**Kick-off: valve lift actuator motor**

An engine builder varies intake valve lift with an eccentric shaft in the cylinder head. It needs a 12 V electric motor, with a worm on its shaft, to turn that shaft's toothed sector both ways. We plan 100,000 a year.

**Performance, at 12 V and 20 °C**
- Full lift, 31 worm turns from rest to rest, in 0.3 s.
- At least 0.45 N m at 35 A; free speed at most 8,000 rpm.
- Supply 9 to 16 V through two wires from the engine computer, which reverses them and can hold position with current.
- Duty: 8.5 A rms lasting, 35 A for 2 s against the engine's stops, 60 A for 0.05 s at starts.
- Axial play of the worm at most 0.3 mm.

**Fixed by the engine** (stations from the mounting face)
- Two M6 bolts 75 mm apart, centred on a 31.6 mm locating bore.
- A third M6 bolt, crosswise, 73 mm behind the face and 43.4 mm above the shaft axis.
- Worm: module 1.25, one start, right-hand, 9 mm pitch diameter, 20° pressure angle, meshing 25 to 41 mm ahead.
- A 4.5 mm steady bush for the shaft, 47 to 52 mm ahead.
- Harness plug: two ISO 8092-1 tabs, 6.3 x 0.8, 9 mm apart, in a 23.5 x 10.5 mm mouth.
- A mechanic must turn the worm out of mesh from the rear with a 4 mm hex key entering at least 4 mm.

**Limits**
- 110 mm wide, 120 mm behind the face, 55 mm above the axis and 35 below.
- 1.2 kg.
- -40 to 140 °C, engine oil at the worm, 10 g vibration, IP67 with the harness plug on.

We are a small-motor maker with pressing, machining, moulding, winding and assembly in house. Suppliers cover castings, forgings, sintered parts, magnets, bearings, electronics, rubber, springs, heat treatment and plating.

# The design

**What 0.3 s and a hard stop ask for**

Thirty-one turns in 0.3 s is a mean of 6,200 rpm, including start and stop. The motor must therefore be fast and its rotor light.

The stop sets the strength. Cold magnets can raise the torque at 35 A to about 0.545 N m. The worm's lead angle is atan(3.93 / (π x 9)) = 7.9°. With oiled friction of 0.05 the thrust is 0.545 / (0.0045 x tan 10.9°), or about 630 N, and it acts either way. Every piece between worm and bolts must carry that.

**Two wires at 140 °C: brushes**

A brushless motor would need its switching electronics inside a housing at 140 °C, because the engine gives only two wires. A brushed permanent-magnet motor reverses when the wires do.

I choose four poles. With two, each pole's flux doubles and the can needs a 4 mm wall in place of 2. On a drawn can that adds π x 62 x 2 x 87.5 mm³ of steel, about 0.27 kg, and takes the motor from 1.07 to 1.34 kg, over the limit.

The 13 slots carry a wave winding, which has two parallel paths whatever the pole count. Two brushes 90° apart are enough, and the side opposite them is free for chokes and terminals.

**Four turns or five**

Four turns a coil make 104 conductors. With about 0.41 mWb a pole they give 0.0136 N m per ampere, and 0.0136 x 35 - 0.02 = 0.456 N m at 35 A after friction. Then 12 / 0.0136 is 882 rad/s, or 8,400 rpm, and about 7,750 after brush drop and friction.

The armature is 35 mm across and 42 long, with an inertia of about 40 kg mm². At 60 A it runs up in 812 x 40e-6 / 0.816 = 40 ms. Full lift takes 31 / 129 + 0.040 = 0.28 s at best, before friction, the engine's load and the fall of current with speed. That brakes at 60 A too, which the duty lists only for starts; at 35 A it is 0.29 s. The engine builder must say which applies.

A 40 mm stack would miss the torque and speed targets narrowly, with about 0.435 N m and 8,100 rpm. A fifth turn on it would meet both. But at 6,500 rpm the 31 turns alone take 0.286 s, and starting and stopping bring it to about 0.31 s. Lift time matters most to the engine, so I keep four turns and make the stack 42 mm long and the magnets 46. The flux is an estimate and the margins are thin, so samples must confirm all three.

A 42 mm armature of equal D²L would have 1.44 times the inertia and lose another 18 ms.

The wire is 1.12 mm. At 8.5 A each path carries 4.25 A through 0.985 mm², or 4.3 A/mm².

**A steel can that is also the magnetic circuit**

The can is deep drawn from DC01, 60 mm across with a 2 mm wall. An aluminium casting would need a separate steel ring for the flux. The four ferrite arcs are bonded inside, 0.5 mm from the armature, and hairpin springs in three of the gaps press them apart. Keys half-sheared into the can fill the fourth gap and also time the brush plate to the magnets.

The draw opens to the rear, so the blank's rim, from which a flange could be formed, is at the wrong end. A 2 mm plate is projection welded to the shoulder, with 2 mm pads behind the bolt holes. A lug of folded strip on the barrel takes the third bolt. The whole is zinc plated after welding. Bearing seat, collar and mouth are bored in one chucking, and the nose is ground true to them.

**Getting thrust out of the shaft**

The 11.5 mm worm must pass through the front bearing at assembly, so a 12 mm bore is the smallest standard choice: size 6001. A circlip would need clearance in its groove, and the worm would knock through it at each reversal. Instead the shaft's shoulder and a soft ring, swaged into a groove, clamp the inner ring.

Forward thrust goes into the nose. Rearward thrust goes through these:
- Swaged ring: 630 N on the groove's 17 mm² step, 37 MPa.
- Eight stakes over the outer ring, each 4 x 0.8 mm: 630 / 25.6 = 25 MPa in shear.
- Four 7 mm weld nuggets: 630 / 154 = 4 MPa.
- Flange, 315 N an ear over 15 mm between pad and weld, held at both ends: 2,360 N mm on 42 x 2²/6 mm³, about 84 MPa, where DC01 yields at 140 MPa or more.

Bending at the worm's 6 mm root, and fatigue at groove, stakes and nuggets, must be worked out before release.

The rear bearing, a 608, floats in the cover. A wave washer behind it pushes the shaft forward with about 50 N.

The shaft is 42CrMo4, with the worm induction hardened and the seats ground.

**Oil in front, water behind**

A 12 x 17 x 3 FKM lip seal keeps oil from the brushes. It sits in a pressed-in sleeve, because the collar's 18.5 mm bore must first let a tubular swaging die over the 14.4 mm thrust ring. No seal between flange and engine is in the model yet; we must ask whether the engine carries one.

At the rear, a 2 mm O-ring in a 1.6 mm deep space is squeezed 20%. The key hole has a rubber plug. The harness plug seals in the moulded shroud.

**Brush gear that survives brazing**

Each brush runs in a folded brass box. Choke lead and pigtail are brazed to the box's foot before it meets any plastic, since the braze runs far above the melting point of PPS. The choke's other lead is brazed to its blade later, 0.5 mm above the plate; if trials melt the PPS, the plate needs a wider opening. Boxes are then riveted to a PPS plate, which is hot staked on five pegs of the cover. The pegs lie between boxes and chokes, where a punch can reach them.

The spring rate is 0.38 N/mm. Compressed 8.6 mm it gives 3.3 N on a 6 x 12 mm brush, or 46 kPa.

**Making 100,000 a year**

- Flange, pads, lug, boxes and terminals are stamped, with holes kept clear of bends.
- Laminations are stamped from varnish-coated electrical strip and bonded in the die.
- Cover, brush plate and slot insulators are moulded in PPS-GF40 with nearly even walls, and draft on the deep ones. The cover's gland, register and bearing seat are turned afterwards.
- Shaft, sleeve and thrust ring are turned.
- Bearings, magnets, commutator, brushes, chokes, capacitor, lip seal, O-ring, wave washer and rivets are bought.

**Order of assembly**

1. Weld and plate the housing; press in and stake the front bearing; bond the magnets and push in their springs.
2. Bond the stack, add insulators, shaft, slot liners and commutator; wind, fuse and balance; press on the rear bearing.
3. Build the end cap: cover, wave washer, O-ring, brush gear and capacitor.
4. Slide the end cap over the rear bearing with the brushes drawn back, then insert the springs and fold the box doors shut.
5. Press this unit into the can, worm first. Swage the thrust ring, press in the sleeve with its seal, roll and stake the rim, and fit the plug.

**Check against the brief**

| Target | Verdict |
|---|---|
| Full lift in 0.3 s | To be tested; 0.28 s at best, 0.29 s if braked at 35 A, little margin |
| 0.45 N m at 35 A | To be tested; 0.476 less friction, about 0.456, little margin |
| Free speed 8,000 rpm | To be tested; about 7,750, little margin |
| 9 to 16 V, duty | To be tested; lift will be slower than 0.3 s at 9 V |
| Axial play 0.3 mm | To be tested; only the bearing's own play remains |
| Bolts, bore, worm, bush, harness plug | Met: 7 mm bolt holes in the three places, 31.6 mm nose, full thread 22.2 to 44.5 mm ahead, 4.5 mm tip to 52.3 mm, tabs 9 mm apart in 23.5 x 10.5 mm |
| Hex key 4 mm deep | Met: 5 mm |
| Size | Met: 97 of 110 wide, 111 of 120 behind the face, 49.9 of 55 above and 30.5 of 35 below the axis |
| 1.2 kg | Met: about 1.07 kg |
| Temperature, oil, vibration, IP67 | To be tested |

Trade-offs and open points:
- Hot magnets lower the torque at 35 A to an estimated 0.34 N m; whether that still turns the sector is a question to the engine builder.
- An oiled worm at 7.9° does not lock by itself, so the computer must hold with a small current.
- The air gap may close to about 0.25 mm at the worst tolerances.
- Brush pressure falls to 24 kPa after the full 4 mm of wear. If brushes spark in the life test, they need a longer, softer spring.
- The worm's flanks are not ground after hardening, which may bow it by about 0.04 mm. Shafts must be gauged and straightened.

design.py (build123d, millimetres) builds the pieces and their assembly, and ends with product, the parts list, where each made piece names the folder of its shop programs. Part 1 of 2:

FILE: design.py
"""Valve lift actuator: a 12 V four-pole brushed motor with a worm cut on its shaft."""
from math import asin, ceil, cos, degrees, pi, radians, sin, tan

from build123d import *


# Stations (_Z) lie along the shaft, from the flange's mounting face toward the worm.

# Can
WALL, CAN_R, END_Z = 2, 30, -89.5
NECK_R, BAND_R, BAND_Z, STEP_Z, STEP_L = 29.4, 29.7, -8.2, -11, 0.3  # two draw rings behind the shoulder
NOSE_R, NOSE_Z = 15.8, 9.6
COLLAR_R, COLLAR_Z, COLLAR_BORE = 10.5, 12.2, 18.5
DRAW_R, SHOULDER_R, ROOT_R = 4.5, 3.4, 0.5
MOUTH_R, MOUTH_Z, RIM_R, RIM_BEND = 29.2, -86.2, 26.3, 0.8  # the cover lies between this step and the rolled rim
BORE_R, BORE_Z, MOUTH_LEAD = 28.1, -81.5, (0.4, 1)  # the O-ring's bore and lead-in (deep, long)
RIM_T = CAN_R - MOUTH_R
OPEN_END_Z = round(END_Z - (MOUTH_R - RIM_R) + (2 - pi / 2) * (RIM_BEND + RIM_T / 2), 1)  # before the rim is rolled
STAKES, STAKE_W, STAKE = 8, 4, 0.8  # staked over the front bearing, and from the rim into the cover

# Flange, centred on the nose, and the pads behind its bolt holes
FLANGE_T, FLANGE_H, EAR_R, FLANGE_BORE, FLANGE_CHAMFER = 2, 61, 11, 2 * NOSE_R + 0.1, 0.5
BOLT_SPAN, BOLT_HOLE = 75, 7  # ISO 273 coarse clearance for M6
SIDE_R = EAR_R + ((BOLT_SPAN / 2) ** 2 + (FLANGE_H / 2 - EAR_R) ** 2) / (FLANGE_H - 2 * EAR_R)
INDEX_AT, INDEX_D = (-30, -16), 3
CAN_WELD_R, PAD_WELD_X, PAD_WELD_Y = 23.5, 36.5, 9
PAD_T, PAD_W, PAD_H, PAD_R = 2, 12, 25, 4.5

# Lug: one strip, folded double at its crest; heights above its heel
LUG_Z, LUG_T, LUG_W, LUG_BEND, LUG_GAP = -73, 0.9, 14, 0.75, 0.04
LUG_HOLE_Y, LUG_SHOULDER_Y, LUG_NECK_Y = 13, 16, 17.5
CREST_Y, CREST_W, FOLD_R, OPEN_FOLD_R = 19.5, 6, 0.2, LUG_T / 2
FOOT_L, FOOT_CHAMFER, FOOT_ANGLE, FOOT_WELD_SPAN = 8, 1.5, 9, 9

# Projection welds (ISO 8167 dome, dimple that stays). The domes collapse into nuggets of 7, 5.5 and 4 across
CAN_WELD, PAD_WELD, FOOT_WELD = (5, 3), (4, 2.4), (2.5, 1.6)

# Bearings (bore, outside, width) and their keepers
FRONT_BEARING, FRONT_Z = (12, 28, 8), -1  # ISO 15 size 6001; fixed both ways
REAR_BEARING, REAR_Z = (8, 22, 7), -91  # ISO 15 size 608; floating
BEARING_FIT, SEAT_FIT = 0.005, 0.004  # k5 on the shaft, K6 in the can: at their tightest they leave play in a C4 bearing
SEAT_R, SEAT_Z = (FRONT_BEARING[1] - SEAT_FIT) / 2, FRONT_Z + FRONT_BEARING[2]
THRUST_D, THRUST_L = 14.4, 1.6  # the shaft's shoulder and a swaged ring clamp the inner ring without play
GROOVE_D, GROOVE_W, GROOVE_Z = 11, 1.1, SEAT_Z + 0.3
WAVE_BORE, WAVE_D, WAVE_T, WAVE_H = 16.8, 21.6, 0.3, 2.1  # between its free 2.8 and its fitted 1.8, where it gives 50 N

# Shaft seal and its sleeve
SLEEVE_Z, SLEEVE_L, SLEEVE_D = 7.8, 6, COLLAR_BORE + 0.06
SEAL_BORE, SEAL_D, SEAL_W = 12, 17, 3
LEDGE_D, LEDGE_T, SLEEVE_LEAD = 15.2, 1.2, (0.2, 0.5)  # the seal's seat and the lead-ins (deep, long)

# Shaft with a single-start right-hand worm, DIN 3975 form ZA
MODULE, WORM_PITCH_D, PRESSURE_ANGLE, GROOVE_FLOOR, ROOT_FILLET = 1.25, 9, 20, 1, 0.38
LEAD, WORM_D, ROOT_D = pi * MODULE, WORM_PITCH_D + 2 * MODULE, WORM_PITCH_D - 2.4 * MODULE
WORM_Z, FULL_DEPTH_Z, WORM_END_Z, WORM_CHAMFER = 18.5, 22.2, 46, 1.5
RUN_OUT, RUN_OUT_RISE = 0.75, 3.25  # turns over which the groove climbs out of the shaft, and how far
TIP_D, TIP_Z, CENTRE_D, CENTRE_DRILL, CENTRE_DEPTH = 4.5, 53, 2.8, 1.5, 4
TRACK_D, TRACK_Z, SHAFT_LEAD = SEAL_BORE - 0.04, 17.5, (0.35, 0.7)  # the seal's track; lead-ins (deep, long)
SHAFT_D, CORE_D = FRONT_BEARING[0] + BEARING_FIT, 11  # the core is knurled under the stack only
JOURNAL_D, JOURNAL_Z, RELIEF = REAR_BEARING[0] + BEARING_FIT, REAR_Z + REAR_BEARING[2], 0.4
HEX_AF, HEX_DEPTH, HEX_MOUTH, HEX_DRILL, HEX_DRILL_DEPTH = 4.05, 5, 5, 4.1, 7  # for a 4 mm ISO 2936 key

# Armature: 13 slots, wave wound with 4 turns a coil for 0.0136 N m per A and 7750 rpm at 12 V;
# slim (40 kg mm2), so that it starts, runs the 31 turns of full lift and stops within 0.3 s
SLOTS, ARMATURE_D, SHEET_T, SHEETS, STACK_Z = 13, 35, 0.5, 84, -56
STACK_L, STACK_BORE = SHEETS * SHEET_T, CORE_D - 0.06  # tight on the shaft's knurl
TOOTH_W, SLOT_TOP, SLOT_MOUTH, SLOT_R, SLOT_FLOOR_R, LINER_T = 2.3, 16.2, 2.2, 0.8, 1.2, 0.25
SPIDER_T, SPIDER_D, SPIDER_HUB_D, SPIDER_HUB_L = 1.2, ARMATURE_D - 0.6, 13.5, 6.5
CORE_Z, LINER_L = STACK_Z + STACK_L + SPIDER_HUB_L, STACK_L + 2 * SPIDER_T
WIRE_D, HEAD_L = 1.12, 5.5

# Hook commutator; its steel bush is pressed on a ground seat, up to the core's shoulder
BAR_R, BAR_L, BAR_Z, BAR_GAP, HUB_R = 11, 19, -82, 0.5, 9.6
HOOK_W, HOOK_T, HOOK_FOLD, HOOK_TIP = 2, 0.9, 115, 1.2
BUSH_BORE, BUSH_D = 10, 12
BUSH_SEAT_D, BUSH_SEAT_Z = BUSH_BORE + 0.028, BAR_Z + BAR_L  # s6 in H7

# Field: four ferrite arcs, magnetised in the can, north and south in turn. Their edges are radial, so that each gap
# narrows inward: a hairpin spring lies wedged against the can in three of them, and the can's keys fill the lowest
POLES, AIR_GAP, BOND_LINE, MAGNET_L, GAP_ANGLE = 4, 0.5, 0.05, 46, 18
MAGNET_Z = STACK_Z + (STACK_L - MAGNET_L) / 2
HAIRPIN_WIRE, HAIRPIN_LEG, HAIRPIN_R, HAIRPIN_AT = 1.5, 32, 3.5, 27
HAIRPIN_TIP, HAIRPIN_FREE = HAIRPIN_R + 0.15, 11  # degrees more open when free, for 8 N on the magnets
HAIRPIN_SPREAD = degrees(asin((HAIRPIN_TIP - HAIRPIN_R) / HAIRPIN_LEG))

# Three keys, half-sheared in one row into the can's underside, time the brush plate to the magnets
KEY_W, KEY_L, KEY_H, KEY_PLAY = 8.4, 4, 0.8, 0.3
KEY_STATIONS = (BORE_Z + KEY_L / 2, MAGNET_Z + KEY_L, MAGNET_Z + MAGNET_L - KEY_L)

# Brush gear: two brushes a pole pitch apart, pressed with 45 kPa
PLATE_T, PLATE_D, PLATE_BORE, PLATE_Z, GATE_FLAT = 2, 55.4, 24, -82, 26.8
DECK_Z = PLATE_Z + PLATE_T
BRUSH_ANGLES, BRUSH_W, BRUSH_H, BRUSH_BACK, BRUSH_PLAY = (45, 135), 6, 12, 20.6, 0.2
BOX_T, BOX_FRONT, BOX_BACK, BOX_W, DOOR_W = 0.5, 12, 26.5, 18.6, 6
BOX_H, BOX_END, BOX_SIDE = BRUSH_H + BRUSH_PLAY, BOX_BACK - 2 * BOX_T, (BRUSH_W + BRUSH_PLAY) / 2
PIGTAIL_D, PIGTAIL_AT, PIGTAIL_SLOT, BRUSH_WEAR = 2.2, 18.7, 2.5, 4
SLOT_END = PIGTAIL_AT - BRUSH_WEAR + (PIGTAIL_SLOT - PIGTAIL_D) / 2  # stops a worn brush by its pigtail
RIVET_D, RIVET_HOLE, RIVET_HEAD, RIVET_AT = 2, 2.2, (3.5, 1.2), (21, 6.6)
SPRING_D, SPRING_WIRE, SPRING_COILS, SPRING_FREE = 5, 0.4, 6, 14.5
SPRING_L, SPIGOT_D, BRUSH_LIFT = BOX_BACK - BRUSH_BACK, 3.8, 1.5
CHOKE_D, CHOKE_L, CHOKE_WIRE, CHOKE_AT, CHOKE_REACH = 10, 16, 2.24, 19.5, 4.4
CHOKE_ANGLE, CHOKE_LEAD_AT = (BRUSH_ANGLES[0] + 90) / 2, 17  # each choke lies halfway between the blades and its brush
CAPACITOR_D, CAPACITOR_L, CAPACITOR_WIRE, CAPACITOR_Z = 2.6, 4, 0.5, DECK_Z + 5

# Rear cover
COVER_R, COVER_Z = 25.5, -95
COVER_WALL, BOSS_WALL, BOSS_LEAD, RIB_T, RIB_H, RIB_R, DRAFT = 2.2, 1.6, 0.4, 1.3, 5, 0.5, 1
ORING_BORE, ORING_CORD, GLAND_R, GLAND_W, GLAND_Z = 52, 2, BORE_R - 1.6, 2.6, MOUTH_Z + 0.5  # 20% squeeze
# Gland, register and bearing seat are turned, where a precision mould would hold them
REGISTER_R, BOSS_R = MOUTH_R - 0.01, REAR_BEARING[1] / 2 + 0.005  # slip fits in the can and on the bearing
LAND_R, REGISTER_CHAMFER = BORE_R - 0.08, 0.15
PEGS, PEG_D, PEG_HOLE, PEG_AT = 5, 1.8, 2.1, GLAND_R - COVER_WALL / 2  # hot staked over the brush plate, between the boxes and chokes
PEG_HEAD, PEG_TAIL = (3.2, 0.8), 2.7
KEY_HOLE, DOME_R, DOME_H = 8, 7.5, 2
PLUG_D, PLUG_BORE, PLUG_HEAD, PLUG_TAB, PLUG_BEAD, PLUG_NOSE = 9, 5.4, (13, 1.5), (9, 20), 0.3, 2.4

# Two-way connector for a plug that seals in the shroud's mouth
BLADE_W, BLADE_T, BLADE_L, BLADE_OUT = 6.3, 0.8, 31, 9  # ISO 8092-1 tab 6.3 x 0.8
BLADE_SPAN, BLADE_Y, BLADE_POINT = 9, (BLADE_T + CHOKE_WIRE) / 2 - CHOKE_LEAD_AT, 1
BLADE_HOLES = ((4, 1.65), (12, 2))  # from the point, across: the plug's detent, the anchor in the cover
SHROUD_W, SHROUD_H, SHROUD_R, SHROUD_L, SHROUD_WALL = 26.5, 13.5, 6, 16, 1.5
CODING_X, CODING_H, SEAL_BAND = 4, 2, 4  # a rib up to the smooth band stops a reversed plug 3 short of the blades
LATCH_W, LATCH_H, LATCH_AT, LATCH_RAMP = 3, 1.2, 9, 3.5


def path(*corners, close=False):
    """Straight lines through corners (x, y) or (x, y, radius)."""
    rounded = corners if close else corners[1:-1]
    with BuildLine() as line:
        FilletPolyline([c[:2] for c in corners], radius=[c[2] if len(c) > 2 else 0 for c in rounded], close=close)
    return line.wire()


def outline(*corners):
    return Face(path(*corners, close=True))


def half_section(*corners):
    """A section (radius, station) to revolve about z."""
    return Plane.XZ * outline(*corners)


def strip(skin, thickness):
    """The section of a bent strip that lies to the left of its skin."""
    return Face(skin.offset_2d(thickness, side=Side.LEFT))


def both_sides(corners):
    """Corners followed by their mirror images across x."""
    return [*corners, *[(x, -y, *r) for x, y, *r in reversed(corners)]]


def ring(bore, outside, height):
    with BuildPart() as part:
        with BuildSketch():
            Circle(outside / 2)
            Circle(bore / 2, mode=Mode.SUBTRACT)
        extrude(amount=height)
    return part.part


# The can's two skins as drawn, from the collar to the barrel
DRAW_RINGS = [(NECK_R, BAND_Z + STEP_L), (BAND_R, BAND_Z), (BAND_R, STEP_Z + STEP_L), (CAN_R, STEP_Z)]
CAN_OUTSIDE = [(COLLAR_R, COLLAR_Z, ROOT_R), (COLLAR_R, NOSE_Z, ROOT_R), (NOSE_R, NOSE_Z, DRAW_R),
               (NOSE_R, -FLANGE_T, ROOT_R), (NECK_R, -FLANGE_T, SHOULDER_R), *DRAW_RINGS]
CAN_INSIDE = [(COLLAR_R - WALL, NOSE_Z - WALL, ROOT_R + WALL), (NOSE_R - WALL, NOSE_Z - WALL, DRAW_R - WALL),
              (NOSE_R - WALL, -FLANGE_T - WALL, ROOT_R + WALL), (NECK_R - WALL, -FLANGE_T - WALL, SHOULDER_R - WALL),
              *[(r - WALL, z - STEP_L) for r, z in DRAW_RINGS]]


def make_can(closed=True):
    """Closed: with its keys, the rim rolled over the cover, and both the rim and the bearing's seat staked."""
    deep, long = MOUTH_LEAD
    rolled = [(CAN_R, END_Z, RIM_BEND + RIM_T), (RIM_R + long, END_Z), (RIM_R, END_Z + deep), (RIM_R, END_Z + RIM_T), (MOUTH_R, END_Z + RIM_T, RIM_BEND)]
    straight = [(CAN_R, OPEN_END_Z), (MOUTH_R + deep, OPEN_END_Z), (MOUTH_R, OPEN_END_Z + long)]
    with BuildPart() as can:
        revolve(half_section(*CAN_OUTSIDE, *(rolled if closed else straight), (MOUTH_R, MOUTH_Z, 0.2), (BORE_R + deep, MOUTH_Z),
                             (BORE_R, MOUTH_Z + long), (BORE_R, BORE_Z), (CAN_R - WALL, BORE_Z),
                             *reversed(CAN_INSIDE), (COLLAR_R - WALL, COLLAR_Z)), Axis.Z)
        with BuildSketch(Plane.XY.offset(SEAT_Z)):
            Circle(SEAT_R)
        extrude(amount=STEP_Z - SEAT_Z, mode=Mode.SUBTRACT)
        Hole(COLLAR_BORE / 2)
        if closed:
            for r, z in ((SEAT_R, FRONT_Z - STAKE), (RIM_R + STAKE, END_Z + RIM_T)):
                with BuildSketch(Plane.XY.offset(z)), PolarLocations(r, STAKES):
                    Rectangle(2 * STAKE, STAKE_W)
                extrude(amount=STAKE)
                with BuildSketch(Plane.XY.offset(z)), PolarLocations(r - STAKE / 4, STAKES):
                    Rectangle(2 * STAKE, STAKE_W - STAKE)
                extrude(amount=-2 * WALL, mode=Mode.SUBTRACT)
            for r, mode in ((CAN_R - WALL, Mode.ADD), (CAN_R, Mode.SUBTRACT)):
                with BuildSketch(*[Plane.XY.offset(z) for z in KEY_STATIONS]):
                    with Locations((0, -r)):
                        Rectangle(KEY_W, 3 * KEY_H)
                    Circle(r - KEY_H, mode=Mode.SUBTRACT)
                extrude(amount=KEY_L / 2, both=True, mode=mode)
    return can.part


def dome(d):
    """An ISO 8167 weld projection under z = 0, a quarter as high as wide."""
    with BuildPart() as cap:
        with Locations((0, 0, 3 * d / 8)):
            Sphere(5 * d / 8)
        split(bisect_by=Plane.XY, keep=Keep.BOTTOM)
    return cap.part


def weld_marks(welds, thickness, welded):
    """What stands out under a sheet, and what is sunk in its top, at welds (place, size)."""
    if welded:
        return [], [place * Solid.make_cone(0.3 * d, d / 2, d / 5, Plane.XY.offset(thickness - d / 5)) for place, (_, d) in welds]
    return [[place * Pos(0, 0, z) * dome(d) for place, (d, _) in welds] for z in (0, thickness)]


FLANGE_WELDS = [*[(place, CAN_WELD) for place in PolarLocations(CAN_WELD_R, 4, 45)],
                *[(place, PAD_WELD) for place in GridLocations(2 * PAD_WELD_X, 2 * PAD_WELD_Y, 2, 2)]]


def make_flange(welded=True):
    domes, hollows = weld_marks(FLANGE_WELDS, FLANGE_T, welded)
    with BuildPart() as flange:
        with BuildSketch() as plan:
            with Locations((0, SIDE_R - FLANGE_H / 2)):
                Circle(SIDE_R)
            with Locations((0, FLANGE_H / 2 - SIDE_R)):
                Circle(SIDE_R, mode=Mode.INTERSECT)
            fillet(plan.vertices(), EAR_R)
        extrude(amount=FLANGE_T)
        Hole(FLANGE_BORE / 2)
        chamfer(flange.edges(Select.LAST).filter_by(GeomType.CIRCLE), FLANGE_CHAMFER)
        with GridLocations(BOLT_SPAN, 0, 2, 1):
            Hole(BOLT_HOLE / 2)
        with Locations(INDEX_AT):
            Hole(INDEX_D / 2)
        add(domes)
        add(hollows, mode=Mode.SUBTRACT)
    return flange.part


def make_bolt_pad():
    with BuildPart() as pad:
        with BuildSketch():
            RectangleRounded(PAD_W, PAD_H, PAD_R)
        extrude(amount=PAD_T)
        Hole(BOLT_HOLE / 2)
    return pad.part


# Each foot lies on the can's tangent at its row of welds
HEEL_R, FOOT_WELD_AT = CAN_R / cos(radians(FOOT_ANGLE)), CAN_R * tan(radians(FOOT_ANGLE))


def lug_skin(welded):
    """One leaf's back and underside, from the fold to the toe; the welding jig squeezes the leaves together below the fold."""
    top, fold, toe = CREST_Y - LUG_T, FOLD_R if welded else OPEN_FOLD_R, Vector(FOOT_L, 0).rotate(Axis.Z, -FOOT_ANGLE)
    eye = LUG_GAP / 2 + fold
    back = LUG_GAP / 2 if welded else eye
    waist = [(eye, LUG_NECK_Y, LUG_T), (back, LUG_SHOULDER_Y, 2 * LUG_T)] if welded else []
    return path((0, top), (eye, top, fold), *waist, (back, 0, LUG_BEND + LUG_T), (back + toe.X, toe.Y))


def foot_marks(welded):
    row = Pos(lug_skin(welded) @ 1) * Rot(0, 0, -FOOT_ANGLE) * Pos(FOOT_WELD_AT - FOOT_L, 0) * Plane.ZX.location
    return weld_marks([(row * place, FOOT_WELD) for place in GridLocations(FOOT_WELD_SPAN, 0, 2, 1)], LUG_T, welded)


def make_lug(welded=True):
    domes, hollows = foot_marks(welded)
    with BuildPart() as lug:
        extrude(strip(lug_skin(welded), LUG_T), LUG_W / 2, both=True)
        chamfer(lug.edges().filter_by(Plane.XY).group_by(Axis.X)[-1], FOOT_CHAMFER)
        with BuildSketch(Plane.YZ):
            add(outline(*both_sides([(-FOOT_L, LUG_W / 2), (LUG_SHOULDER_Y, LUG_W / 2, LUG_T / 2),
                                     (LUG_NECK_Y, CREST_W / 2, LUG_T / 2), (CREST_Y + 1, CREST_W / 2)])))
            with Locations((LUG_HOLE_Y, 0)):
                Circle(BOLT_HOLE / 2, mode=Mode.SUBTRACT)
        extrude(amount=LUG_W, both=True, mode=Mode.INTERSECT)
        add(domes)
        add(hollows, mode=Mode.SUBTRACT)
        mirror(about=Plane.YZ)
    return lug.part


def make_seal_sleeve():
    outer, inner, (deep, long) = SLEEVE_D / 2, SEAL_D / 2, SLEEVE_LEAD
    with BuildPart() as sleeve:
        revolve(half_section((LEDGE_D / 2, 0), (outer - deep, 0), (outer, long), (outer, SLEEVE_L), (inner + deep, SLEEVE_L),
                             (inner, SLEEVE_L - long), (inner, LEDGE_T), (LEDGE_D / 2, LEDGE_T)), Axis.Z)
    return sleeve.part


def make_shaft_seal():
    lip, case = SEAL_BORE / 2 - 0.3, SEAL_D / 2 + 0.1  # ISO 6194 press allowance
    with BuildPart() as seal:
        revolve(half_section((lip + 0.6, 0), (case, 0), (case, SEAL_W), (lip + 0.7, SEAL_W), (lip, SEAL_W - 0.8)), Axis.Z)
    return seal.part


def centre_hole(drill, mouth, depth):
    """A drilled hole with a 60 degree mouth for the centres of lathe and grinder."""
    with BuildPart() as hole:
        revolve(half_section((0, 0), (mouth / 2, 0), (drill / 2, (drill - mouth) / 2 / tan(radians(30))),
                             (drill / 2, drill / 2 * tan(radians(20)) - depth), (0, -depth)), Axis.Z)
    return hole.part


def worm_groove():
    """One full turn of the groove toward the tip, and its run-out the other way."""
    flank = GROOVE_FLOOR / 2 + RUN_OUT_RISE * tan(radians(PRESSURE_ANGLE))
    section = half_section(*both_sides([(ROOT_D / 2, GROOVE_FLOOR / 2, ROOT_FILLET), (ROOT_D / 2 + RUN_OUT_RISE, flank)]))
    with BuildPart() as turn:
        sweep(section, Edge.make_helix(LEAD, LEAD, WORM_PITCH_D / 2), is_frenet=True)
    with BuildPart() as run_out:
        shares = [k / 12 for k in range(13)]
        loft([Rot(0, 0, -360 * RUN_OUT * s) * Pos(RUN_OUT_RISE * s, 0, -LEAD * RUN_OUT * s) * section for s in shares])
    return turn.part, run_out.part


# The thrust ring's groove, and a grinding relief at each shoulder (diameter, station)
SHAFT_GROOVES = [(GROOVE_D, GROOVE_Z), (FRONT_BEARING[0] - RELIEF, FRONT_Z),
                 (BUSH_BORE - RELIEF, BUSH_SEAT_Z - GROOVE_W), (REAR_BEARING[0] - RELIEF, JOURNAL_Z - GROOVE_W)]

def make_worm_shaft():
    journal, seat, core, worm, tip, (deep, long) = JOURNAL_D / 2, BUSH_SEAT_D / 2, CORE_D / 2, WORM_D / 2, TIP_D / 2, SHAFT_LEAD
    turn, run_out = worm_groove()
    with BuildPart() as shaft:
        revolve(half_section(
            (0, REAR_Z), (journal - deep, REAR_Z), (journal, REAR_Z + long), (journal, JOURNAL_Z),
            (seat - deep, JOURNAL_Z), (seat, JOURNAL_Z + long), (seat, BUSH_SEAT_Z),
            (core - 0.1, BUSH_SEAT_Z), (core, BUSH_SEAT_Z + long), (core, CORE_Z), (THRUST_D / 2, CORE_Z), (THRUST_D / 2, FRONT_Z),
            (SHAFT_D / 2, FRONT_Z), (SHAFT_D / 2, GROOVE_Z), (TRACK_D / 2, GROOVE_Z), (TRACK_D / 2, TRACK_Z),
            (worm, WORM_Z), (worm, WORM_END_Z - WORM_CHAMFER), (worm - WORM_CHAMFER, WORM_END_Z),
            (tip, WORM_END_Z, 0.5), (tip, TIP_Z - long), (tip - deep, TIP_Z), (0, TIP_Z)), Axis.Z)
        add([Pos(0, 0, z) * ring(d, THRUST_D, GROOVE_W) for d, z in SHAFT_GROOVES], mode=Mode.SUBTRACT)
        add(Pos(0, 0, TIP_Z) * centre_hole(CENTRE_DRILL, CENTRE_D, CENTRE_DEPTH), mode=Mode.SUBTRACT)
        add(Pos(0, 0, REAR_Z) * Rot(180, 0, 0) * centre_hole(HEX_DRILL, HEX_MOUTH, HEX_DRILL_DEPTH), mode=Mode.SUBTRACT)
        with BuildSketch(Plane.XY.offset(REAR_Z)):
            RegularPolygon(HEX_AF / 2, 6, major_radius=False)
        extrude(amount=HEX_DEPTH, mode=Mode.SUBTRACT)
        for k in range(ceil((WORM_END_Z - FULL_DEPTH_Z) / LEAD + 0.5)):
            add(Pos(0, 0, FULL_DEPTH_Z + k * LEAD) * turn, mode=Mode.SUBTRACT)
        add(Pos(0, 0, FULL_DEPTH_Z) * run_out, mode=Mode.SUBTRACT)
    return shaft.part


def make_thrust_ring():
    """Pressed against the bearing and swaged into the shaft's groove."""
    with BuildPart() as thrust:
        add(ring(SHAFT_D, THRUST_D, THRUST_L))
        with Locations((0, 0, GROOVE_Z - SEAT_Z)):
            add(ring(GROOVE_D, THRUST_D, GROOVE_W))
    return thrust.part


def slot_corners(wall=0):
    """A slot between teeth with parallel flanks, or the room inside a lining of that wall, from lip to lip."""
    top, apex = SLOT_TOP - wall, (TOOTH_W / 2 + wall) / sin(pi / SLOTS)
    corners = both_sides([(top, SLOT_MOUTH / 2), (top, (top - apex) * tan(pi / SLOTS), SLOT_R - wall)])
    return [*corners[:2], (apex, 0, SLOT_FLOOR_R - wall), *corners[2:]]


def open_slot_corners():
    return [*slot_corners(), *both_sides([(ARMATURE_D / 2 + 0.5, -SLOT_MOUTH / 2)])]


def make_lamination():
    """The strip comes coated with a varnish that insulates and bonds the sheets."""
    with BuildPart() as lamination:
        with BuildSketch():
            Circle(ARMATURE_D / 2)
            Circle(STACK_BORE / 2, mode=Mode.SUBTRACT)
            with PolarLocations(0, SLOTS):
                add(outline(*open_slot_corners()), mode=Mode.SUBTRACT)
        extrude(amount=SHEET_T)
    return lamination.part


def make_slot_insulator():
    """Keeps the end turns off the stack's face and the shaft."""
    with BuildPart() as spider:
        revolve(half_section((CORE_D / 2 + 0.15, 0), (SPIDER_D / 2, 0), (SPIDER_D / 2, SPIDER_T), (SPIDER_HUB_D / 2 + 0.1, SPIDER_T, 0.5),
                             (SPIDER_HUB_D / 2, SPIDER_HUB_L), (CORE_D / 2 + 0.25, SPIDER_HUB_L)), Axis.Z)
        with BuildSketch(), PolarLocations(0, SLOTS):
            add(outline(*open_slot_corners()))
        extrude(amount=SPIDER_T, mode=Mode.SUBTRACT)
    return spider.part


def make_slot_liner():
    with BuildPart() as liner:
        extrude(strip(path(*slot_corners()), LINER_T), LINER_L / 2, both=True)
    return liner.part


def wire_form(line, d):
    with BuildPart() as wire:
        with BuildSketch(line ^ 0):
            Circle(d / 2)
        sweep(path=line)
    return wire.part


def make_winding():
    """Between two coils the wire loops round a hook of the commutator."""
    inner, end, head = SPIDER_HUB_D / 2 + 0.7, LINER_L / 2, LINER_L / 2 + HEAD_L
    hook, side = BUSH_SEAT_Z - HOOK_T - WIRE_D / 2 - (STACK_Z + STACK_L / 2), HOOK_W / 2 + 0.7
    loop = wire_form(path(*both_sides([(head - 1, side), (-hook, side, 0.7)])), WIRE_D)
    with BuildPart() as winding:
        revolve(half_section((inner, end), (SLOT_TOP, end), (SLOT_TOP, head, 3), (inner, head, 2)), Axis.Z)
        mirror(about=Plane.XY)
        with BuildSketch(), PolarLocations(0, SLOTS):
            add(outline(*slot_corners(LINER_T)[1:-1]))
        extrude(amount=end, both=True)
        with PolarLocations(BAR_R + WIRE_D / 2, SLOTS):
            add(loop, rotation=(0, 90, 0))
    return winding.part


def make_commutator_bar():  # its anchors and the reinforcing ring inside the hub are not drawn
    """The hook is folded down and fused over the wire."""
    apex = BAR_GAP / 2 / sin(pi / SLOTS)
    with BuildLine() as hook:
        neck = Line((HUB_R + 0.5, BAR_L - HOOK_T), (BAR_R + WIRE_D / 2, BAR_L - HOOK_T))
        fold = JernArc(neck @ 1, neck % 1, WIRE_D / 2, -HOOK_FOLD)
        PolarLine(fold @ 1, HOOK_TIP, -HOOK_FOLD)
    with BuildPart() as bar:
        with BuildSketch():
            Circle(BAR_R)
            Circle(HUB_R, mode=Mode.SUBTRACT)
            add(outline((apex, 0), *both_sides([(apex + BAR_R, BAR_R * tan(pi / SLOTS))])), mode=Mode.INTERSECT)
        extrude(amount=BAR_L)
        extrude(Plane.XZ * strip(hook.wire(), HOOK_T), HOOK_W / 2, both=True)
    return bar.part


def make_commutator_hub():
    return ring(BUSH_D, 2 * HUB_R, BAR_L)


def make_commutator_bush():
    return ring(BUSH_BORE, BUSH_D, BAR_L)


def make_magnet():
    inner, outer = ARMATURE_D / 2 + AIR_GAP, CAN_R - WALL - BOND_LINE
    section = half_section((inner, 0), (outer, 0), (outer, MAGNET_L), (inner, MAGNET_L))
    with BuildPart() as magnet:
        revolve(Rot(0, 0, GAP_ANGLE / 2) * section, Axis.Z, 360 / POLES - GAP_ANGLE)
    return magnet.part


def hairpin_line():
    with BuildLine() as line:
        leg = PolarLine((0, -HAIRPIN_TIP), HAIRPIN_LEG, HAIRPIN_SPREAD)
        bow = JernArc(leg @ 1, leg % 1, HAIRPIN_R, 180 - 2 * HAIRPIN_SPREAD)
        PolarLine(bow @ 1, HAIRPIN_LEG, 180 - HAIRPIN_SPREAD)
    return line.wire()


def make_magnet_spring():
    return wire_form(hairpin_line(), HAIRPIN_WIRE)


RIVET_PLACES = [Rot(0, 0, a) * Pos(RIVET_AT[0], side * RIVET_AT[1]) for a in BRUSH_ANGLES for side in (-1, 1)]
BLADE_PLACES = [Pos(side * BLADE_SPAN / 2, BLADE_Y + BLADE_T / 2, -BLADE_OUT) * Rot(90, 0, 0) for side in (1, -1)]


def make_brush_plate():
    """Carries the boxes and chokes; its notch takes the can's key."""
    with BuildPart() as plate:
        with BuildSketch():
            Circle(PLATE_D / 2)
            split(bisect_by=Plane.YZ.offset(GATE_FLAT), keep=Keep.BOTTOM)
            with Locations((0, WALL - CAN_R)):
                RectangleRounded(KEY_W + KEY_PLAY, 4 * KEY_H, KEY_PLAY, mode=Mode.SUBTRACT)
            with Locations((0, BLADE_Y)), GridLocations(BLADE_SPAN, 0, 2, 1):
                Rectangle(BLADE_W + 0.6, BLADE_T + 0.6, mode=Mode.SUBTRACT)
        extrude(amount=PLATE_T)
        Hole(PLATE_BORE / 2)
        with Locations(RIVET_PLACES):
            Hole(RIVET_HOLE / 2)
        with PolarLocations(PEG_AT, PEGS, 90):
            Hole(PEG_HOLE / 2)
    return plate.part


def box_skin():
    """The box's underside and tunnel, from foot to foot."""
    return path((-BOX_W / 2, 0), (-BOX_SIDE, 0, 2 * BOX_T), (-BOX_SIDE, BOX_H, BOX_T), (BOX_SIDE, BOX_H, BOX_T), (BOX_SIDE, 0, 2 * BOX_T), (BOX_W / 2, 0))


def door_skin():
    return path((BOX_END, BOX_SIDE), (BOX_BACK, BOX_SIDE, BOX_T), (BOX_BACK, BOX_T - BOX_SIDE))


def make_brush_box(closed=True):
    """The brush goes in from outside, and its spring once the commutator is in place; the door is then folded shut behind them."""
    door = door_skin() if closed else path((BOX_END, BOX_SIDE), (BOX_BACK, BOX_SIDE), (BOX_END + door_skin().length, BOX_SIDE))
    with BuildPart() as box:
        with BuildSketch(Plane.YZ.offset(BOX_FRONT)):
            add(strip(box_skin(), BOX_T))
        extrude(amount=BOX_END - BOX_FRONT)
        with BuildSketch(Plane.XY.offset(BRUSH_H / 2)):
            add(strip(door, BOX_T))
        extrude(amount=DOOR_W / 2, both=True)
        with BuildSketch(Plane.XY.offset(BOX_H)):
            SlotCenterPoint((BOX_END, 0), (SLOT_END, 0), PIGTAIL_SLOT)
        extrude(amount=BOX_T, mode=Mode.SUBTRACT)
        with Locations(both_sides([RIVET_AT])):
            Hole(RIVET_HOLE / 2)
    return box.part


def make_brush():
    """Its spigot seats the spring, and meets the box's door before the coils close."""
    with BuildPart() as brush:
        Box(BRUSH_BACK, BRUSH_W, BRUSH_H, align=(Align.MIN, Align.CENTER, Align.MIN))
        chamfer(brush.edges().filter_by(Axis.X), BOX_T)
        Hole(BAR_R)
        with BuildSketch(Plane.YZ.offset(BRUSH_BACK)), Locations((0, BRUSH_H / 2)):
            Circle(SPIGOT_D / 2)
        extrude(amount=SPRING_L - BRUSH_LIFT)
    return brush.part


def make_brush_spring():
    return ring(SPRING_D - 2 * SPRING_WIRE, SPRING_D, SPRING_L)


def make_rivet():
    grip, (d, h) = PLATE_T + BOX_T, RIVET_HEAD
    with BuildPart() as rivet:
        revolve(half_section((0, h), (d / 2, h, 0.9 * h), (d / 2, 0), (RIVET_D / 2, 0), (RIVET_D / 2, -grip / 2), (0, -grip / 2)), Axis.Z)
        mirror(about=Plane.XY.offset(-grip / 2))
    return rivet.part


def make_choke():
    """Lies on the brush plate, one lead across the foot of a brush box, the other along a blade."""
    end = Vector(CHOKE_LEAD_AT, -CHOKE_REACH).rotate(Axis.Z, CHOKE_ANGLE)
    knee = end.Y - (CHOKE_AT - end.X) / tan(radians(CHOKE_ANGLE))
    lead = wire_form(path(*both_sides([(end.X, end.Y), (CHOKE_AT, knee, CHOKE_WIRE)])), CHOKE_WIRE)
    with BuildPart() as choke:
        with Locations((0, 0, BOX_T + CHOKE_WIRE / 2)):
            add(lead)
        with Locations((CHOKE_AT, 0, CHOKE_D / 2)):
            Cylinder(CHOKE_D / 2, CHOKE_L, rotation=(90, 0, 0))
    return choke.part


def make_capacitor():
    """Its leads are cranked down to the blades."""
    lift, end = CAPACITOR_D / 2, CAPACITOR_L / 2
    lead = wire_form(path(*both_sides([(0, BLADE_SPAN / 2 + 2), (0, end + 2, 0.5), (lift, end + 1, 0.5)])), CAPACITOR_WIRE)
    with BuildPart() as capacitor:
        add(lead)
        with Locations((lift, 0)):
            Cylinder(CAPACITOR_D / 2, CAPACITOR_L, rotation=(90, 0, 0))
    return capacitor.part


def make_terminal():
    with BuildPart() as blade:
        with BuildSketch() as plan:
            Rectangle(BLADE_W, BLADE_L, align=(Align.CENTER, Align.MIN))
            chamfer(plan.vertices().group_by(Axis.Y)[0], BLADE_POINT)
        extrude(amount=BLADE_T)
        for y, d in BLADE_HOLES:
            with Locations((0, y)):
                Hole(d / 2)
    return blade.part


def make_rear_cover(staked=True):
    slope = tan(radians(DRAFT))
    back, seat, gland, boss, face = (z - COVER_Z for z in (END_Z + RIM_T, MOUTH_Z, GLAND_Z, JOURNAL_Z, PLATE_Z))
    drum, inner, floor = COVER_R + back * slope, GLAND_R - COVER_WALL, COVER_WALL - DOME_H
    with BuildPart() as cover:
        revolve(half_section(
            (KEY_HOLE / 2, -DOME_H), (DOME_R - 0.1, -DOME_H, 0.8), (DOME_R, 0, RIB_R), (COVER_R, 0, 1), (drum, back, 0.5),
            (REGISTER_R, back, RIM_BEND), (REGISTER_R, seat - REGISTER_CHAMFER), (REGISTER_R - REGISTER_CHAMFER, seat), (LAND_R, seat, 0.2),
            (LAND_R, gland), (GLAND_R, gland), (GLAND_R, gland + GLAND_W), (LAND_R, gland + GLAND_W), (LAND_R, face), (inner, face),
            (inner - (face - seat) * slope, seat, 0.4), (drum - COVER_WALL, seat, 0.4), (COVER_R - COVER_WALL, COVER_WALL, 0.8),
            (BOSS_R + BOSS_WALL, COVER_WALL, 0.6), (BOSS_R + BOSS_WALL - boss * slope, boss), (BOSS_R + BOSS_LEAD, boss),
            (BOSS_R, boss - BOSS_LEAD), (BOSS_R, COVER_WALL), (DOME_R - BOSS_WALL, COVER_WALL, 1.2),
            (DOME_R - BOSS_WALL - 0.1, floor, 0.6), (KEY_HOLE / 2, floor)), Axis.Z)
        # Pockets for the rim's stakes
        with BuildSketch(Plane.XY.offset(back)), PolarLocations(RIM_R + STAKE, STAKES):
            Rectangle(2 * STAKE, STAKE_W)
        extrude(amount=STAKE, mode=Mode.SUBTRACT)
        # Five ribs brace the bearing's boss; in place of the sixth, a wall carries the blades
        with BuildSketch(Plane.XY.offset(COVER_WALL)):
            with PolarLocations((BOSS_R + COVER_R) / 2, 5, -30, 300):
                Rectangle(COVER_R - BOSS_R - 2, RIB_T)
            with Locations((0, BLADE_Y)):
                RectangleRounded(BLADE_SPAN + BLADE_W + 3, BLADE_T + 2.2, 1)
        extrude(amount=RIB_H, taper=DRAFT)
        fillet(cover.edges(Select.NEW), RIB_R)
        with BuildSketch(Plane.XY.offset(face)), PolarLocations(PEG_AT, PEGS, 90):
            Circle(PEG_D / 2)
        extrude(amount=PLATE_T if staked else PLATE_T + PEG_TAIL, taper=DRAFT / 2)
        if staked:
            with BuildSketch(Plane.XY.offset(face + PLATE_T)), PolarLocations(PEG_AT, PEGS, 90):
                Circle(PEG_HEAD[0] / 2)
            extrude(amount=PEG_HEAD[1])
        # Plug shroud with its coding rib and latch ramp
        behind = Plane((0, BLADE_Y, 0), x_dir=(1, 0, 0), z_dir=(0, 0, -1))
        with BuildSketch(behind):
            RectangleRounded(SHROUD_W, SHROUD_H, SHROUD_R)
        extrude(amount=SHROUD_L, taper=DRAFT)
        with BuildSketch(behind.offset(SHROUD_L)):
            RectangleRounded(SHROUD_W - 2 * SHROUD_WALL, SHROUD_H - 2 * SHROUD_WALL, SHROUD_R - SHROUD_WALL)
        extrude(amount=-SHROUD_L, taper=DRAFT, mode=Mode.SUBTRACT)
        fillet([e for e in cover.edges().filter_by_position(Axis.Z, -0.1, 0.1) if e.center().Y < -KEY_HOLE / 2], RIB_R)
        with BuildSketch(behind), Locations((CODING_X, SHROUD_WALL - SHROUD_H / 2 + CODING_H)):
            Rectangle(SHROUD_WALL, CODING_H + SHROUD_WALL / 2, align=(Align.CENTER, Align.MAX))
        extrude(amount=SHROUD_L - SEAL_BAND, taper=DRAFT)
        with BuildSketch(Plane.YZ), Locations((BLADE_Y - SHROUD_H / 2, -LATCH_AT)):
            add(outline((0.5, 0), (-LATCH_H, 0), (-LATCH_H, -1), (0.5, -1 - LATCH_RAMP)))
        extrude(amount=LATCH_W / 2, both=True)
        with Locations(BLADE_PLACES):
            add(make_terminal(), mode=Mode.SUBTRACT)
    return cover.part


def make_service_plug():
    """A hollow stem with a ramped bead; the tab stands clear of the cover, so that a finger peels the plug out."""
    neck, (d, h), (wide, long), nose = PLUG_D / 2, PLUG_HEAD, PLUG_TAB, COVER_WALL + PLUG_NOSE
    with BuildPart() as plug:
        with BuildSketch() as head:
            Circle(d / 2)
            SlotCenterPoint((0, long / 2), (0, long - wide / 2), wide)
            fillet([v for v in head.vertices() if 1 < v.Y < d / 2], wide / 2)
        extrude(amount=-h)
        fillet(plug.edges().group_by(Axis.Z)[0], h / 2)
        with BuildSketch(Plane.XY.offset(-h)), Locations((0, long - wide / 2)), GridLocations(0, 2 * h, 1, 2):
            SlotOverall(wide - 2 * h, h)
        extrude(amount=-h / 2)
        revolve(half_section((PLUG_BORE / 2, 0), (neck, 0), (neck, COVER_WALL), (neck + PLUG_BEAD, COVER_WALL + 2 * PLUG_BEAD, 0.5),
                             (KEY_HOLE / 2 - 0.2, nose), (PLUG_BORE / 2 + 0.1, nose)), Axis.Z)
    return plug.part


def make_bearing(bore, outside, width):
    """Inner and outer ring, without balls and shields."""
    between = bore + (outside - bore) / 3
    return ring(bore, between - 0.2, width), ring(between + 0.4, outside, width)


def make_wave_washer():
    rise = (WAVE_H - WAVE_T) / 2
    turn = [k * pi / 12 for k in range(24)]
    rims = [Edge.make_spline([(d / 2 * cos(a), d / 2 * sin(a), rise * (1 + cos(3 * a))) for a in turn], periodic=True) for d in (WAVE_BORE, WAVE_D)]
    with BuildPart() as washer:
        add(Solid.extrude(Face.make_surface_from_curves(*rims), (0, 0, WAVE_T)))
    return washer.part


def make_oring():
    with BuildPart() as oring:
        Torus((ORING_BORE + ORING_CORD) / 2, ORING_CORD / 2)
    return oring.part


MOTOR = Pos(0, 0, FLANGE_H / 2) * Rot(90, 0, 0)
FRONT, REAR, UP = [0, -1, 0], [0, 1, 0], [0, 0, 1]


def at(z, angle=0):
    return MOTOR * Pos(0, 0, z) * Rot(0, 0, angle)


def on_plate(angle, x, y, z):
    return list((at(DECK_Z, angle) * Pos(x, y, z)).position)


def inward(angle):
    return [-cos(radians(angle)), 0, -sin(radians(angle))]


def fit(d, z, size, **more):
    return {"at": [d / 2, 0, z], "size": size, **more}


def copies(name, count):
    return [f"{name}-{k + 1}" for k in range(count)]


if __name__ == "__main__":
    pad, lamination, spider, bar = make_bolt_pad(), make_lamination(), make_slot_insulator(), make_commutator_bar()
    magnet, hairpin, box, brush, spring = make_magnet(), make_magnet_spring(), make_brush_box(), make_brush(), make_brush_spring()
    liner, rivet, choke, terminal = make_slot_liner(), make_rivet(), make_choke(), make_terminal()
    (front_inner, front_outer), (rear_inner, rear_outer) = make_bearing(*FRONT_BEARING), make_bearing(*REAR_BEARING)
    slot_angles = [360 * k / SLOTS for k in range(SLOTS)]
    pole_angles = [360 * k / POLES for k in range(POLES)]
    hairpin_places = [at(MAGNET_Z + MAGNET_L - KEY_L, a) * Pos(HAIRPIN_AT, 0) * Rot(0, 90, 0) for a in pole_angles[:-1]]

    assembly = Compound(children=[
        at(0) * make_can(),  # Can-1
        at(-FLANGE_T) * make_flange(),  # Flange-1
        *[at(-FLANGE_T - PAD_T, a) * Pos(BOLT_SPAN / 2, 0) * pad for a in (0, 180)],  # Bolt pad
        at(LUG_Z) * Pos(0, HEEL_R) * make_lug(),  # Lug-1
        at(SLEEVE_Z) * make_seal_sleeve(),  # Seal sleeve-1
        at(SLEEVE_Z + LEDGE_T) * make_shaft_seal(),  # Shaft seal-1
        at(FRONT_Z) * front_outer,  # Front bearing outer-1
        at(FRONT_Z) * front_inner,  # Front bearing inner-1
        at(SEAT_Z) * make_thrust_ring(),  # Thrust ring-1
        at(0, 180) * make_worm_shaft(),  # Worm shaft-1
        *[at(STACK_Z + STACK_L - (k + 1) * SHEET_T) * lamination for k in range(SHEETS)],  # Lamination
        at(STACK_Z + STACK_L) * spider,  # Slot insulator-1
        at(STACK_Z) * Rot(180, 0, 0) * spider,  # Slot insulator-2
        *[at(STACK_Z + STACK_L / 2, a) * liner for a in slot_angles],  # Slot liner
        at(STACK_Z + STACK_L / 2) * make_winding(),  # Winding-1
        at(BAR_Z) * make_commutator_bush(),  # Commutator bush-1
        at(BAR_Z) * make_commutator_hub(),  # Commutator hub-1
        *[at(BAR_Z, a) * bar for a in slot_angles],  # Commutator bar
        at(REAR_Z) * rear_outer,  # Rear bearing outer-1
        at(REAR_Z) * rear_inner,  # Rear bearing inner-1
        at(COVER_Z + COVER_WALL) * make_wave_washer(),  # Wave washer-1
        *[at(MAGNET_Z, a) * magnet for a in pole_angles],  # Magnet
        *[place * hairpin for place in hairpin_places],  # Magnet spring
        at(PLATE_Z) * make_brush_plate(),  # Brush plate-1
        *[at(DECK_Z, a) * box for a in BRUSH_ANGLES],  # Brush box
        *[at(DECK_Z + BOX_T) * place * rivet for place in RIVET_PLACES],  # Rivet
        *[at(DECK_Z, a) * brush for a in BRUSH_ANGLES],  # Brush
        *[at(DECK_Z + BRUSH_H / 2, a) * Pos(BRUSH_BACK, 0) * Rot(0, 90, 0) * spring for a in BRUSH_ANGLES],  # Brush spring
        *[at(DECK_Z, side * CHOKE_ANGLE - 90) * choke for side in (1, -1)],  # Choke
        at(CAPACITOR_Z, -90) * Pos((BLADE_T + CAPACITOR_WIRE) / 2 - BLADE_Y, 0) * make_capacitor(),  # Capacitor-1
        at(COVER_Z) * make_rear_cover(),  # Rear cover-1
        *[at(COVER_Z) * place * terminal for place in BLADE_PLACES],  # Terminal
        at(GLAND_Z + GLAND_W / 2) * make_oring(),  # O-ring-1
        at(COVER_Z - DOME_H) * make_service_plug(),  # Service plug-1
    ])

    laminations, liners, bars = copies("Lamination", SHEETS), copies("Slot liner", SLOTS), copies("Commutator bar", SLOTS)
    magnets, hairpins = copies("Magnet", POLES), copies("Magnet spring", POLES - 1)
    on_shaft = [*laminations, "Commutator bush-1", "Front bearing inner-1", "Rear bearing inner-1"]
    commutator = f"hook commutator {2 * BAR_R}x{BUSH_BORE}x{BAR_L}, {SLOTS} bars, reinforced glass-filled phenolic for 220 C, steel bush"
    brushes = list(enumerate(BRUSH_ANGLES, 1))
    mesh = list((at(FULL_DEPTH_Z + 2.75 * LEAD) * Pos(0, -WORM_D / 2)).position)
    product = {
        "name": "Valve lift actuator motor",
        "yearly": 100000,
        "pieces": {
            "Can": {"folder": "can", "material": "steel DC01", "finish": "zinc steel", "set": True},
            "Flange": {"folder": "flange", "material": "steel DC01", "finish": "zinc steel", "set": True},
            "Bolt pad": {"folder": "bolt_pad", "material": "steel DC01", "finish": "zinc steel"},
            "Lug": {"folder": "lug", "material": "steel DC01", "finish": "zinc steel", "set": True},
            "Seal sleeve": {"folder": "seal_sleeve", "material": "free-cutting steel 11SMnPb30", "finish": "zinc steel"},
            "Worm shaft": {"folder": "worm_shaft", "material": "alloy steel 42CrMo4", "finish": "#c6a95c oiled steel"},  # straw from tempering, but bright where ground
            "Thrust ring": {"folder": "thrust_ring", "material": "cold-heading steel C10C", "finish": "steel", "set": True},
            "Lamination": {"folder": "lamination", "material": "electrical steel M400-50A", "finish": "steel"},
            "Slot insulator": {"folder": "slot_insulator", "material": "PPS-GF40", "finish": "beige plastic"},
            "Magnet spring": {"folder": "magnet_spring", "material": "stainless spring steel 301", "finish": "stainless steel", "flexible": True},
            "Brush plate": {"folder": "brush_plate", "material": "PPS-GF40", "finish": "beige plastic"},
            "Brush box": {"folder": "brush_box", "material": "brass C260", "finish": "brass", "set": True},
            "Brush spring": {"folder": "brush_spring", "material": "stainless steel 304", "finish": "stainless steel"},
            "Rear cover": {"folder": "rear_cover", "material": "PPS-GF40", "finish": "#39444b plastic", "set": True},
            "Terminal": {"folder": "terminal", "material": "copper", "finish": "silver"},  # only the tab is silvered
            "Service plug": {"folder": "service_plug", "material": "rubber FKM", "finish": "black rubber"},
            "Shaft seal": {"bought": "radial shaft seal 12x17x3 FKM", "material": "rubber FKM", "finish": "#6e4f48 rubber"},
            **{f"{end} bearing {race}": {"bought": f"ball bearing {size}-2Z C4, heat stabilised, grease for 200 C", "material": "steel", "finish": "steel"}
               for end, size in (("Front", 6001), ("Rear", 608)) for race in ("outer", "inner")},
            "Commutator bush": {"bought": commutator, "material": "steel", "finish": "steel"},
            "Commutator hub": {"bought": commutator, "material": "glass-filled phenolic", "finish": "dark brown plastic", "grams": 6},
            "Commutator bar": {"bought": commutator, "material": "copper", "finish": "copper"},
            "Wave washer": {"bought": "wave washer for bearing 608, 16.8x21.6x0.3, free height 2.8", "material": "spring steel", "finish": "blackened steel", "flexible": True},
            # paper and wire come on reels; the winding line cuts and lays them
            "Slot liner": {"bought": "aramid slot paper 0.25 mm, IEC 60819-3-3, class 220", "material": "aramid paper", "finish": "cream", "grams": 0.2},
            "Winding": {"bought": "enamelled copper wire 1.12 mm, class 220", "material": "copper", "finish": "copper", "grams": 68},
            "Magnet": {"bought": "ferrite arc magnet Y30BH, R28 x R18 x 46, 72 degrees", "material": "ferrite", "finish": "dark grey", "grams": 65},
            "Brush": {"bought": "copper-graphite brush 6x12x15 with spigot and 2.5 mm2 pigtail", "material": "copper graphite", "finish": "dark grey", "grams": 3.2},
            "Rivet": {"bought": "RIVET 2x2.5"},
            "Choke": {"bought": "rod core choke 0.6 uH 40 A, 80 A peak, class 220", "material": "copper", "finish": "copper", "grams": 8},
            "Capacitor": {"bought": "axial ceramic capacitor 10 nF 100 V C0G, 200 C", "material": "copper", "finish": "yellow", "grams": 0.2},
            "O-ring": {"bought": f"ORING {ORING_BORE}x{ORING_CORD}", "material": "rubber FKM"},
        },
        # the rear outer ring floats in its seat, but counts with the stator
        "bodies": {"stator": ["Can-1"], "armature": ["Worm shaft-1", *on_shaft, "Thrust ring-1", *copies("Slot insulator", 2), *liners,
                                                     "Commutator hub-1", *bars, "Winding-1"],
                   **{f"brush {k}": [f"Brush-{k}"] for k, _ in brushes}},
        "joins": [
            # projection welds
            *[[p, "Flange-1", "weld"] for p in copies("Bolt pad", 2)], ["Flange-1", "Can-1", "weld"], ["Lug-1", "Can-1", "weld"],
            ["Front bearing outer-1", "Can-1", "press"], ["Can-1", "Front bearing outer-1", "stake"],
            ["Seal sleeve-1", "Can-1", "press"], ["Shaft seal-1", "Seal sleeve-1", "press"],
            *[[m, "Can-1", "glue"] for m in magnets],  # heat-cured epoxy for 200 C
            *[[p, "Worm shaft-1", "press"] for p in on_shaft],
            *[[*pair, "glue"] for pair in zip(laminations, laminations[1:])],  # bonding varnish
            ["Thrust ring-1", "Worm shaft-1", "crimp"], ["Rear cover-1", "Brush plate-1", "stake"],
            *[["Rear cover-1", t, "overmould"] for t in copies("Terminal", 2)],
            *[["Winding-1", b, "weld"] for b in bars],  # fused under the hooks
            # the copper leads are resistance brazed with silver-phosphorus foil
            *[[f"Choke-{k}", f"{end}-{k}", "solder"] for k, _ in brushes for end in ("Brush box", "Terminal")],
            *[["Capacitor-1", t, "solder"] for t in copies("Terminal", 2)],
            ["Can-1", "Rear cover-1", "crimp"], ["Can-1", "Rear cover-1", "stake"], ["Service plug-1", "Rear cover-1", "snap"],
        ],
        "joints": [{"name": "worm", "type": "hinge", "on": "stator", "moves": "armature", "at": list(MOTOR.position), "axis": FRONT},
                   # the travel of a new brush; the 4 mm that it moves on as it wears are left out
                   *[{"name": f"brush {k}", "type": "slide", "on": "stator", "moves": f"brush {k}", "at": on_plate(a, BRUSH_BACK, 0, BRUSH_H / 2),
                      "axis": inward(a), "range": [-BRUSH_LIFT, 0]} for k, a in brushes]],
        "stops": [{"joint": f"brush {k}", "at": -BRUSH_LIFT, "between": [f"Brush-{k}", f"Brush box-{k}"]} for k, _ in brushes],
        "springs": [*[{"copy": f"Brush spring-{k}", "from": [f"brush {k}", on_plate(a, BRUSH_BACK, 0, BRUSH_H / 2)],
                       "to": ["stator", on_plate(a, BOX_BACK, 0, BRUSH_H / 2)]} for k, a in brushes],
                    *[{"copy": h, "from": ["stator", list((place * Pos(0, -HAIRPIN_TIP)).position)],
                       "to": ["stator", list((place * Pos(0, HAIRPIN_TIP)).position)]} for h, place in zip(hairpins, hairpin_places)]],
        # each brush's pigtail, brazed to the lead of its choke
        "cables": [{"d": PIGTAIL_D, "finish": "copper", "through": [[f"brush {k}", on_plate(a, PIGTAIL_AT, 0, BRUSH_H), FRONT],
                                                                     ["stator", on_plate(a, PIGTAIL_AT, side * 4, BRUSH_H + 3), inward(a - side * 90)],
                                                                     ["stator", on_plate(a, CHOKE_LEAD_AT, side * 8, BOX_T + CHOKE_WIRE), REAR]]}
                   for (k, a), side in zip(brushes, (-1, 1))],
        "order": [
            {"put": ["Flange-1"]},
            {"put": copies("Bolt pad", 2), "from": REAR, "travel": 10},
            {"put": ["Can-1"], "from": REAR, "travel": 20},  # the welding jig takes the can by its keys and the flange by its index hole
            {"put": ["Lug-1"], "from": UP, "travel": 10},
            {"put": ["Front bearing outer-1", "Front bearing inner-1"], "from": REAR, "travel": 102},
            {"put": magnets, "from": REAR, "travel": 82},
            {"put": hairpins, "from": REAR, "travel": 72},
            *[{"group": f"brush holder {k}", "steps": [  # foot, choke and pigtail are brazed in one shot, away from the plastic plate
                {"put": [f"Brush box-{k}"]},
                {"put": [f"Brush-{k}"], "from": inward(a + 180), "travel": 25},
                {"put": [f"Choke-{k}"], "from": FRONT, "travel": 15}]} for k, a in brushes],
            {"group": "brush gear", "steps": [
                {"put": ["Brush plate-1"]},
                *[{"put": [f"@brush holder {k}"], "from": FRONT, "travel": 10} for k, _ in brushes],
                {"put": copies("Rivet", 4), "from": FRONT, "travel": 20}]},  # set with a shim beside each brush
            {"group": "end cap", "steps": [
                {"put": copies("Terminal", 2)},
                {"put": ["Rear cover-1"], "from": REAR, "travel": 35},  # moulded round the blades, not pushed on
                {"put": ["Wave washer-1", "O-ring-1"], "from": FRONT, "travel": 25},
                {"put": ["@brush gear"], "from": FRONT, "travel": 15},
                {"put": ["Capacitor-1"], "from": FRONT, "travel": 15}]},
            {"group": "armature", "steps": [
                {"put": laminations[:1]},
                *[{"put": [sheet], "from": REAR, "travel": 5} for sheet in laminations[1:]],  # stacked and bonded in the die
                {"put": ["Slot insulator-1"], "from": FRONT, "travel": 10},
                {"put": ["Slot insulator-2"], "from": REAR, "travel": 10},
                {"put": ["Worm shaft-1"], "from": FRONT, "travel": 85},
                {"put": liners, "from": REAR, "travel": 80},
                {"put": ["Commutator bush-1", "Commutator hub-1", *bars], "from": REAR, "travel": 35},
                {"put": ["Winding-1"], "in_place": "wound"},  # then varnished, skimmed on the bars and balanced
                {"put": ["Rear bearing outer-1", "Rear bearing inner-1"], "from": REAR, "travel": 15},
                {"put": ["@end cap"], "from": REAR, "travel": 30},  # with the brushes drawn back
                *[{"put": [f"Brush spring-{k}"], "from": inward(a + 180), "travel": 25} for k, a in brushes]]},
            {"put": ["@armature"], "from": REAR, "travel": 147},  # pressed home through the key hole, the inner ring backed through the collar
            {"put": ["Thrust ring-1"], "from": FRONT, "travel": 50},
            {"group": "seal", "steps": [{"put": ["Seal sleeve-1"]}, {"put": ["Shaft seal-1"], "from": FRONT, "travel": 10}]},
            {"put": ["@seal"], "from": FRONT, "travel": 50},
            {"put": ["Service plug-1"], "from": REAR, "travel": 20},
        ],
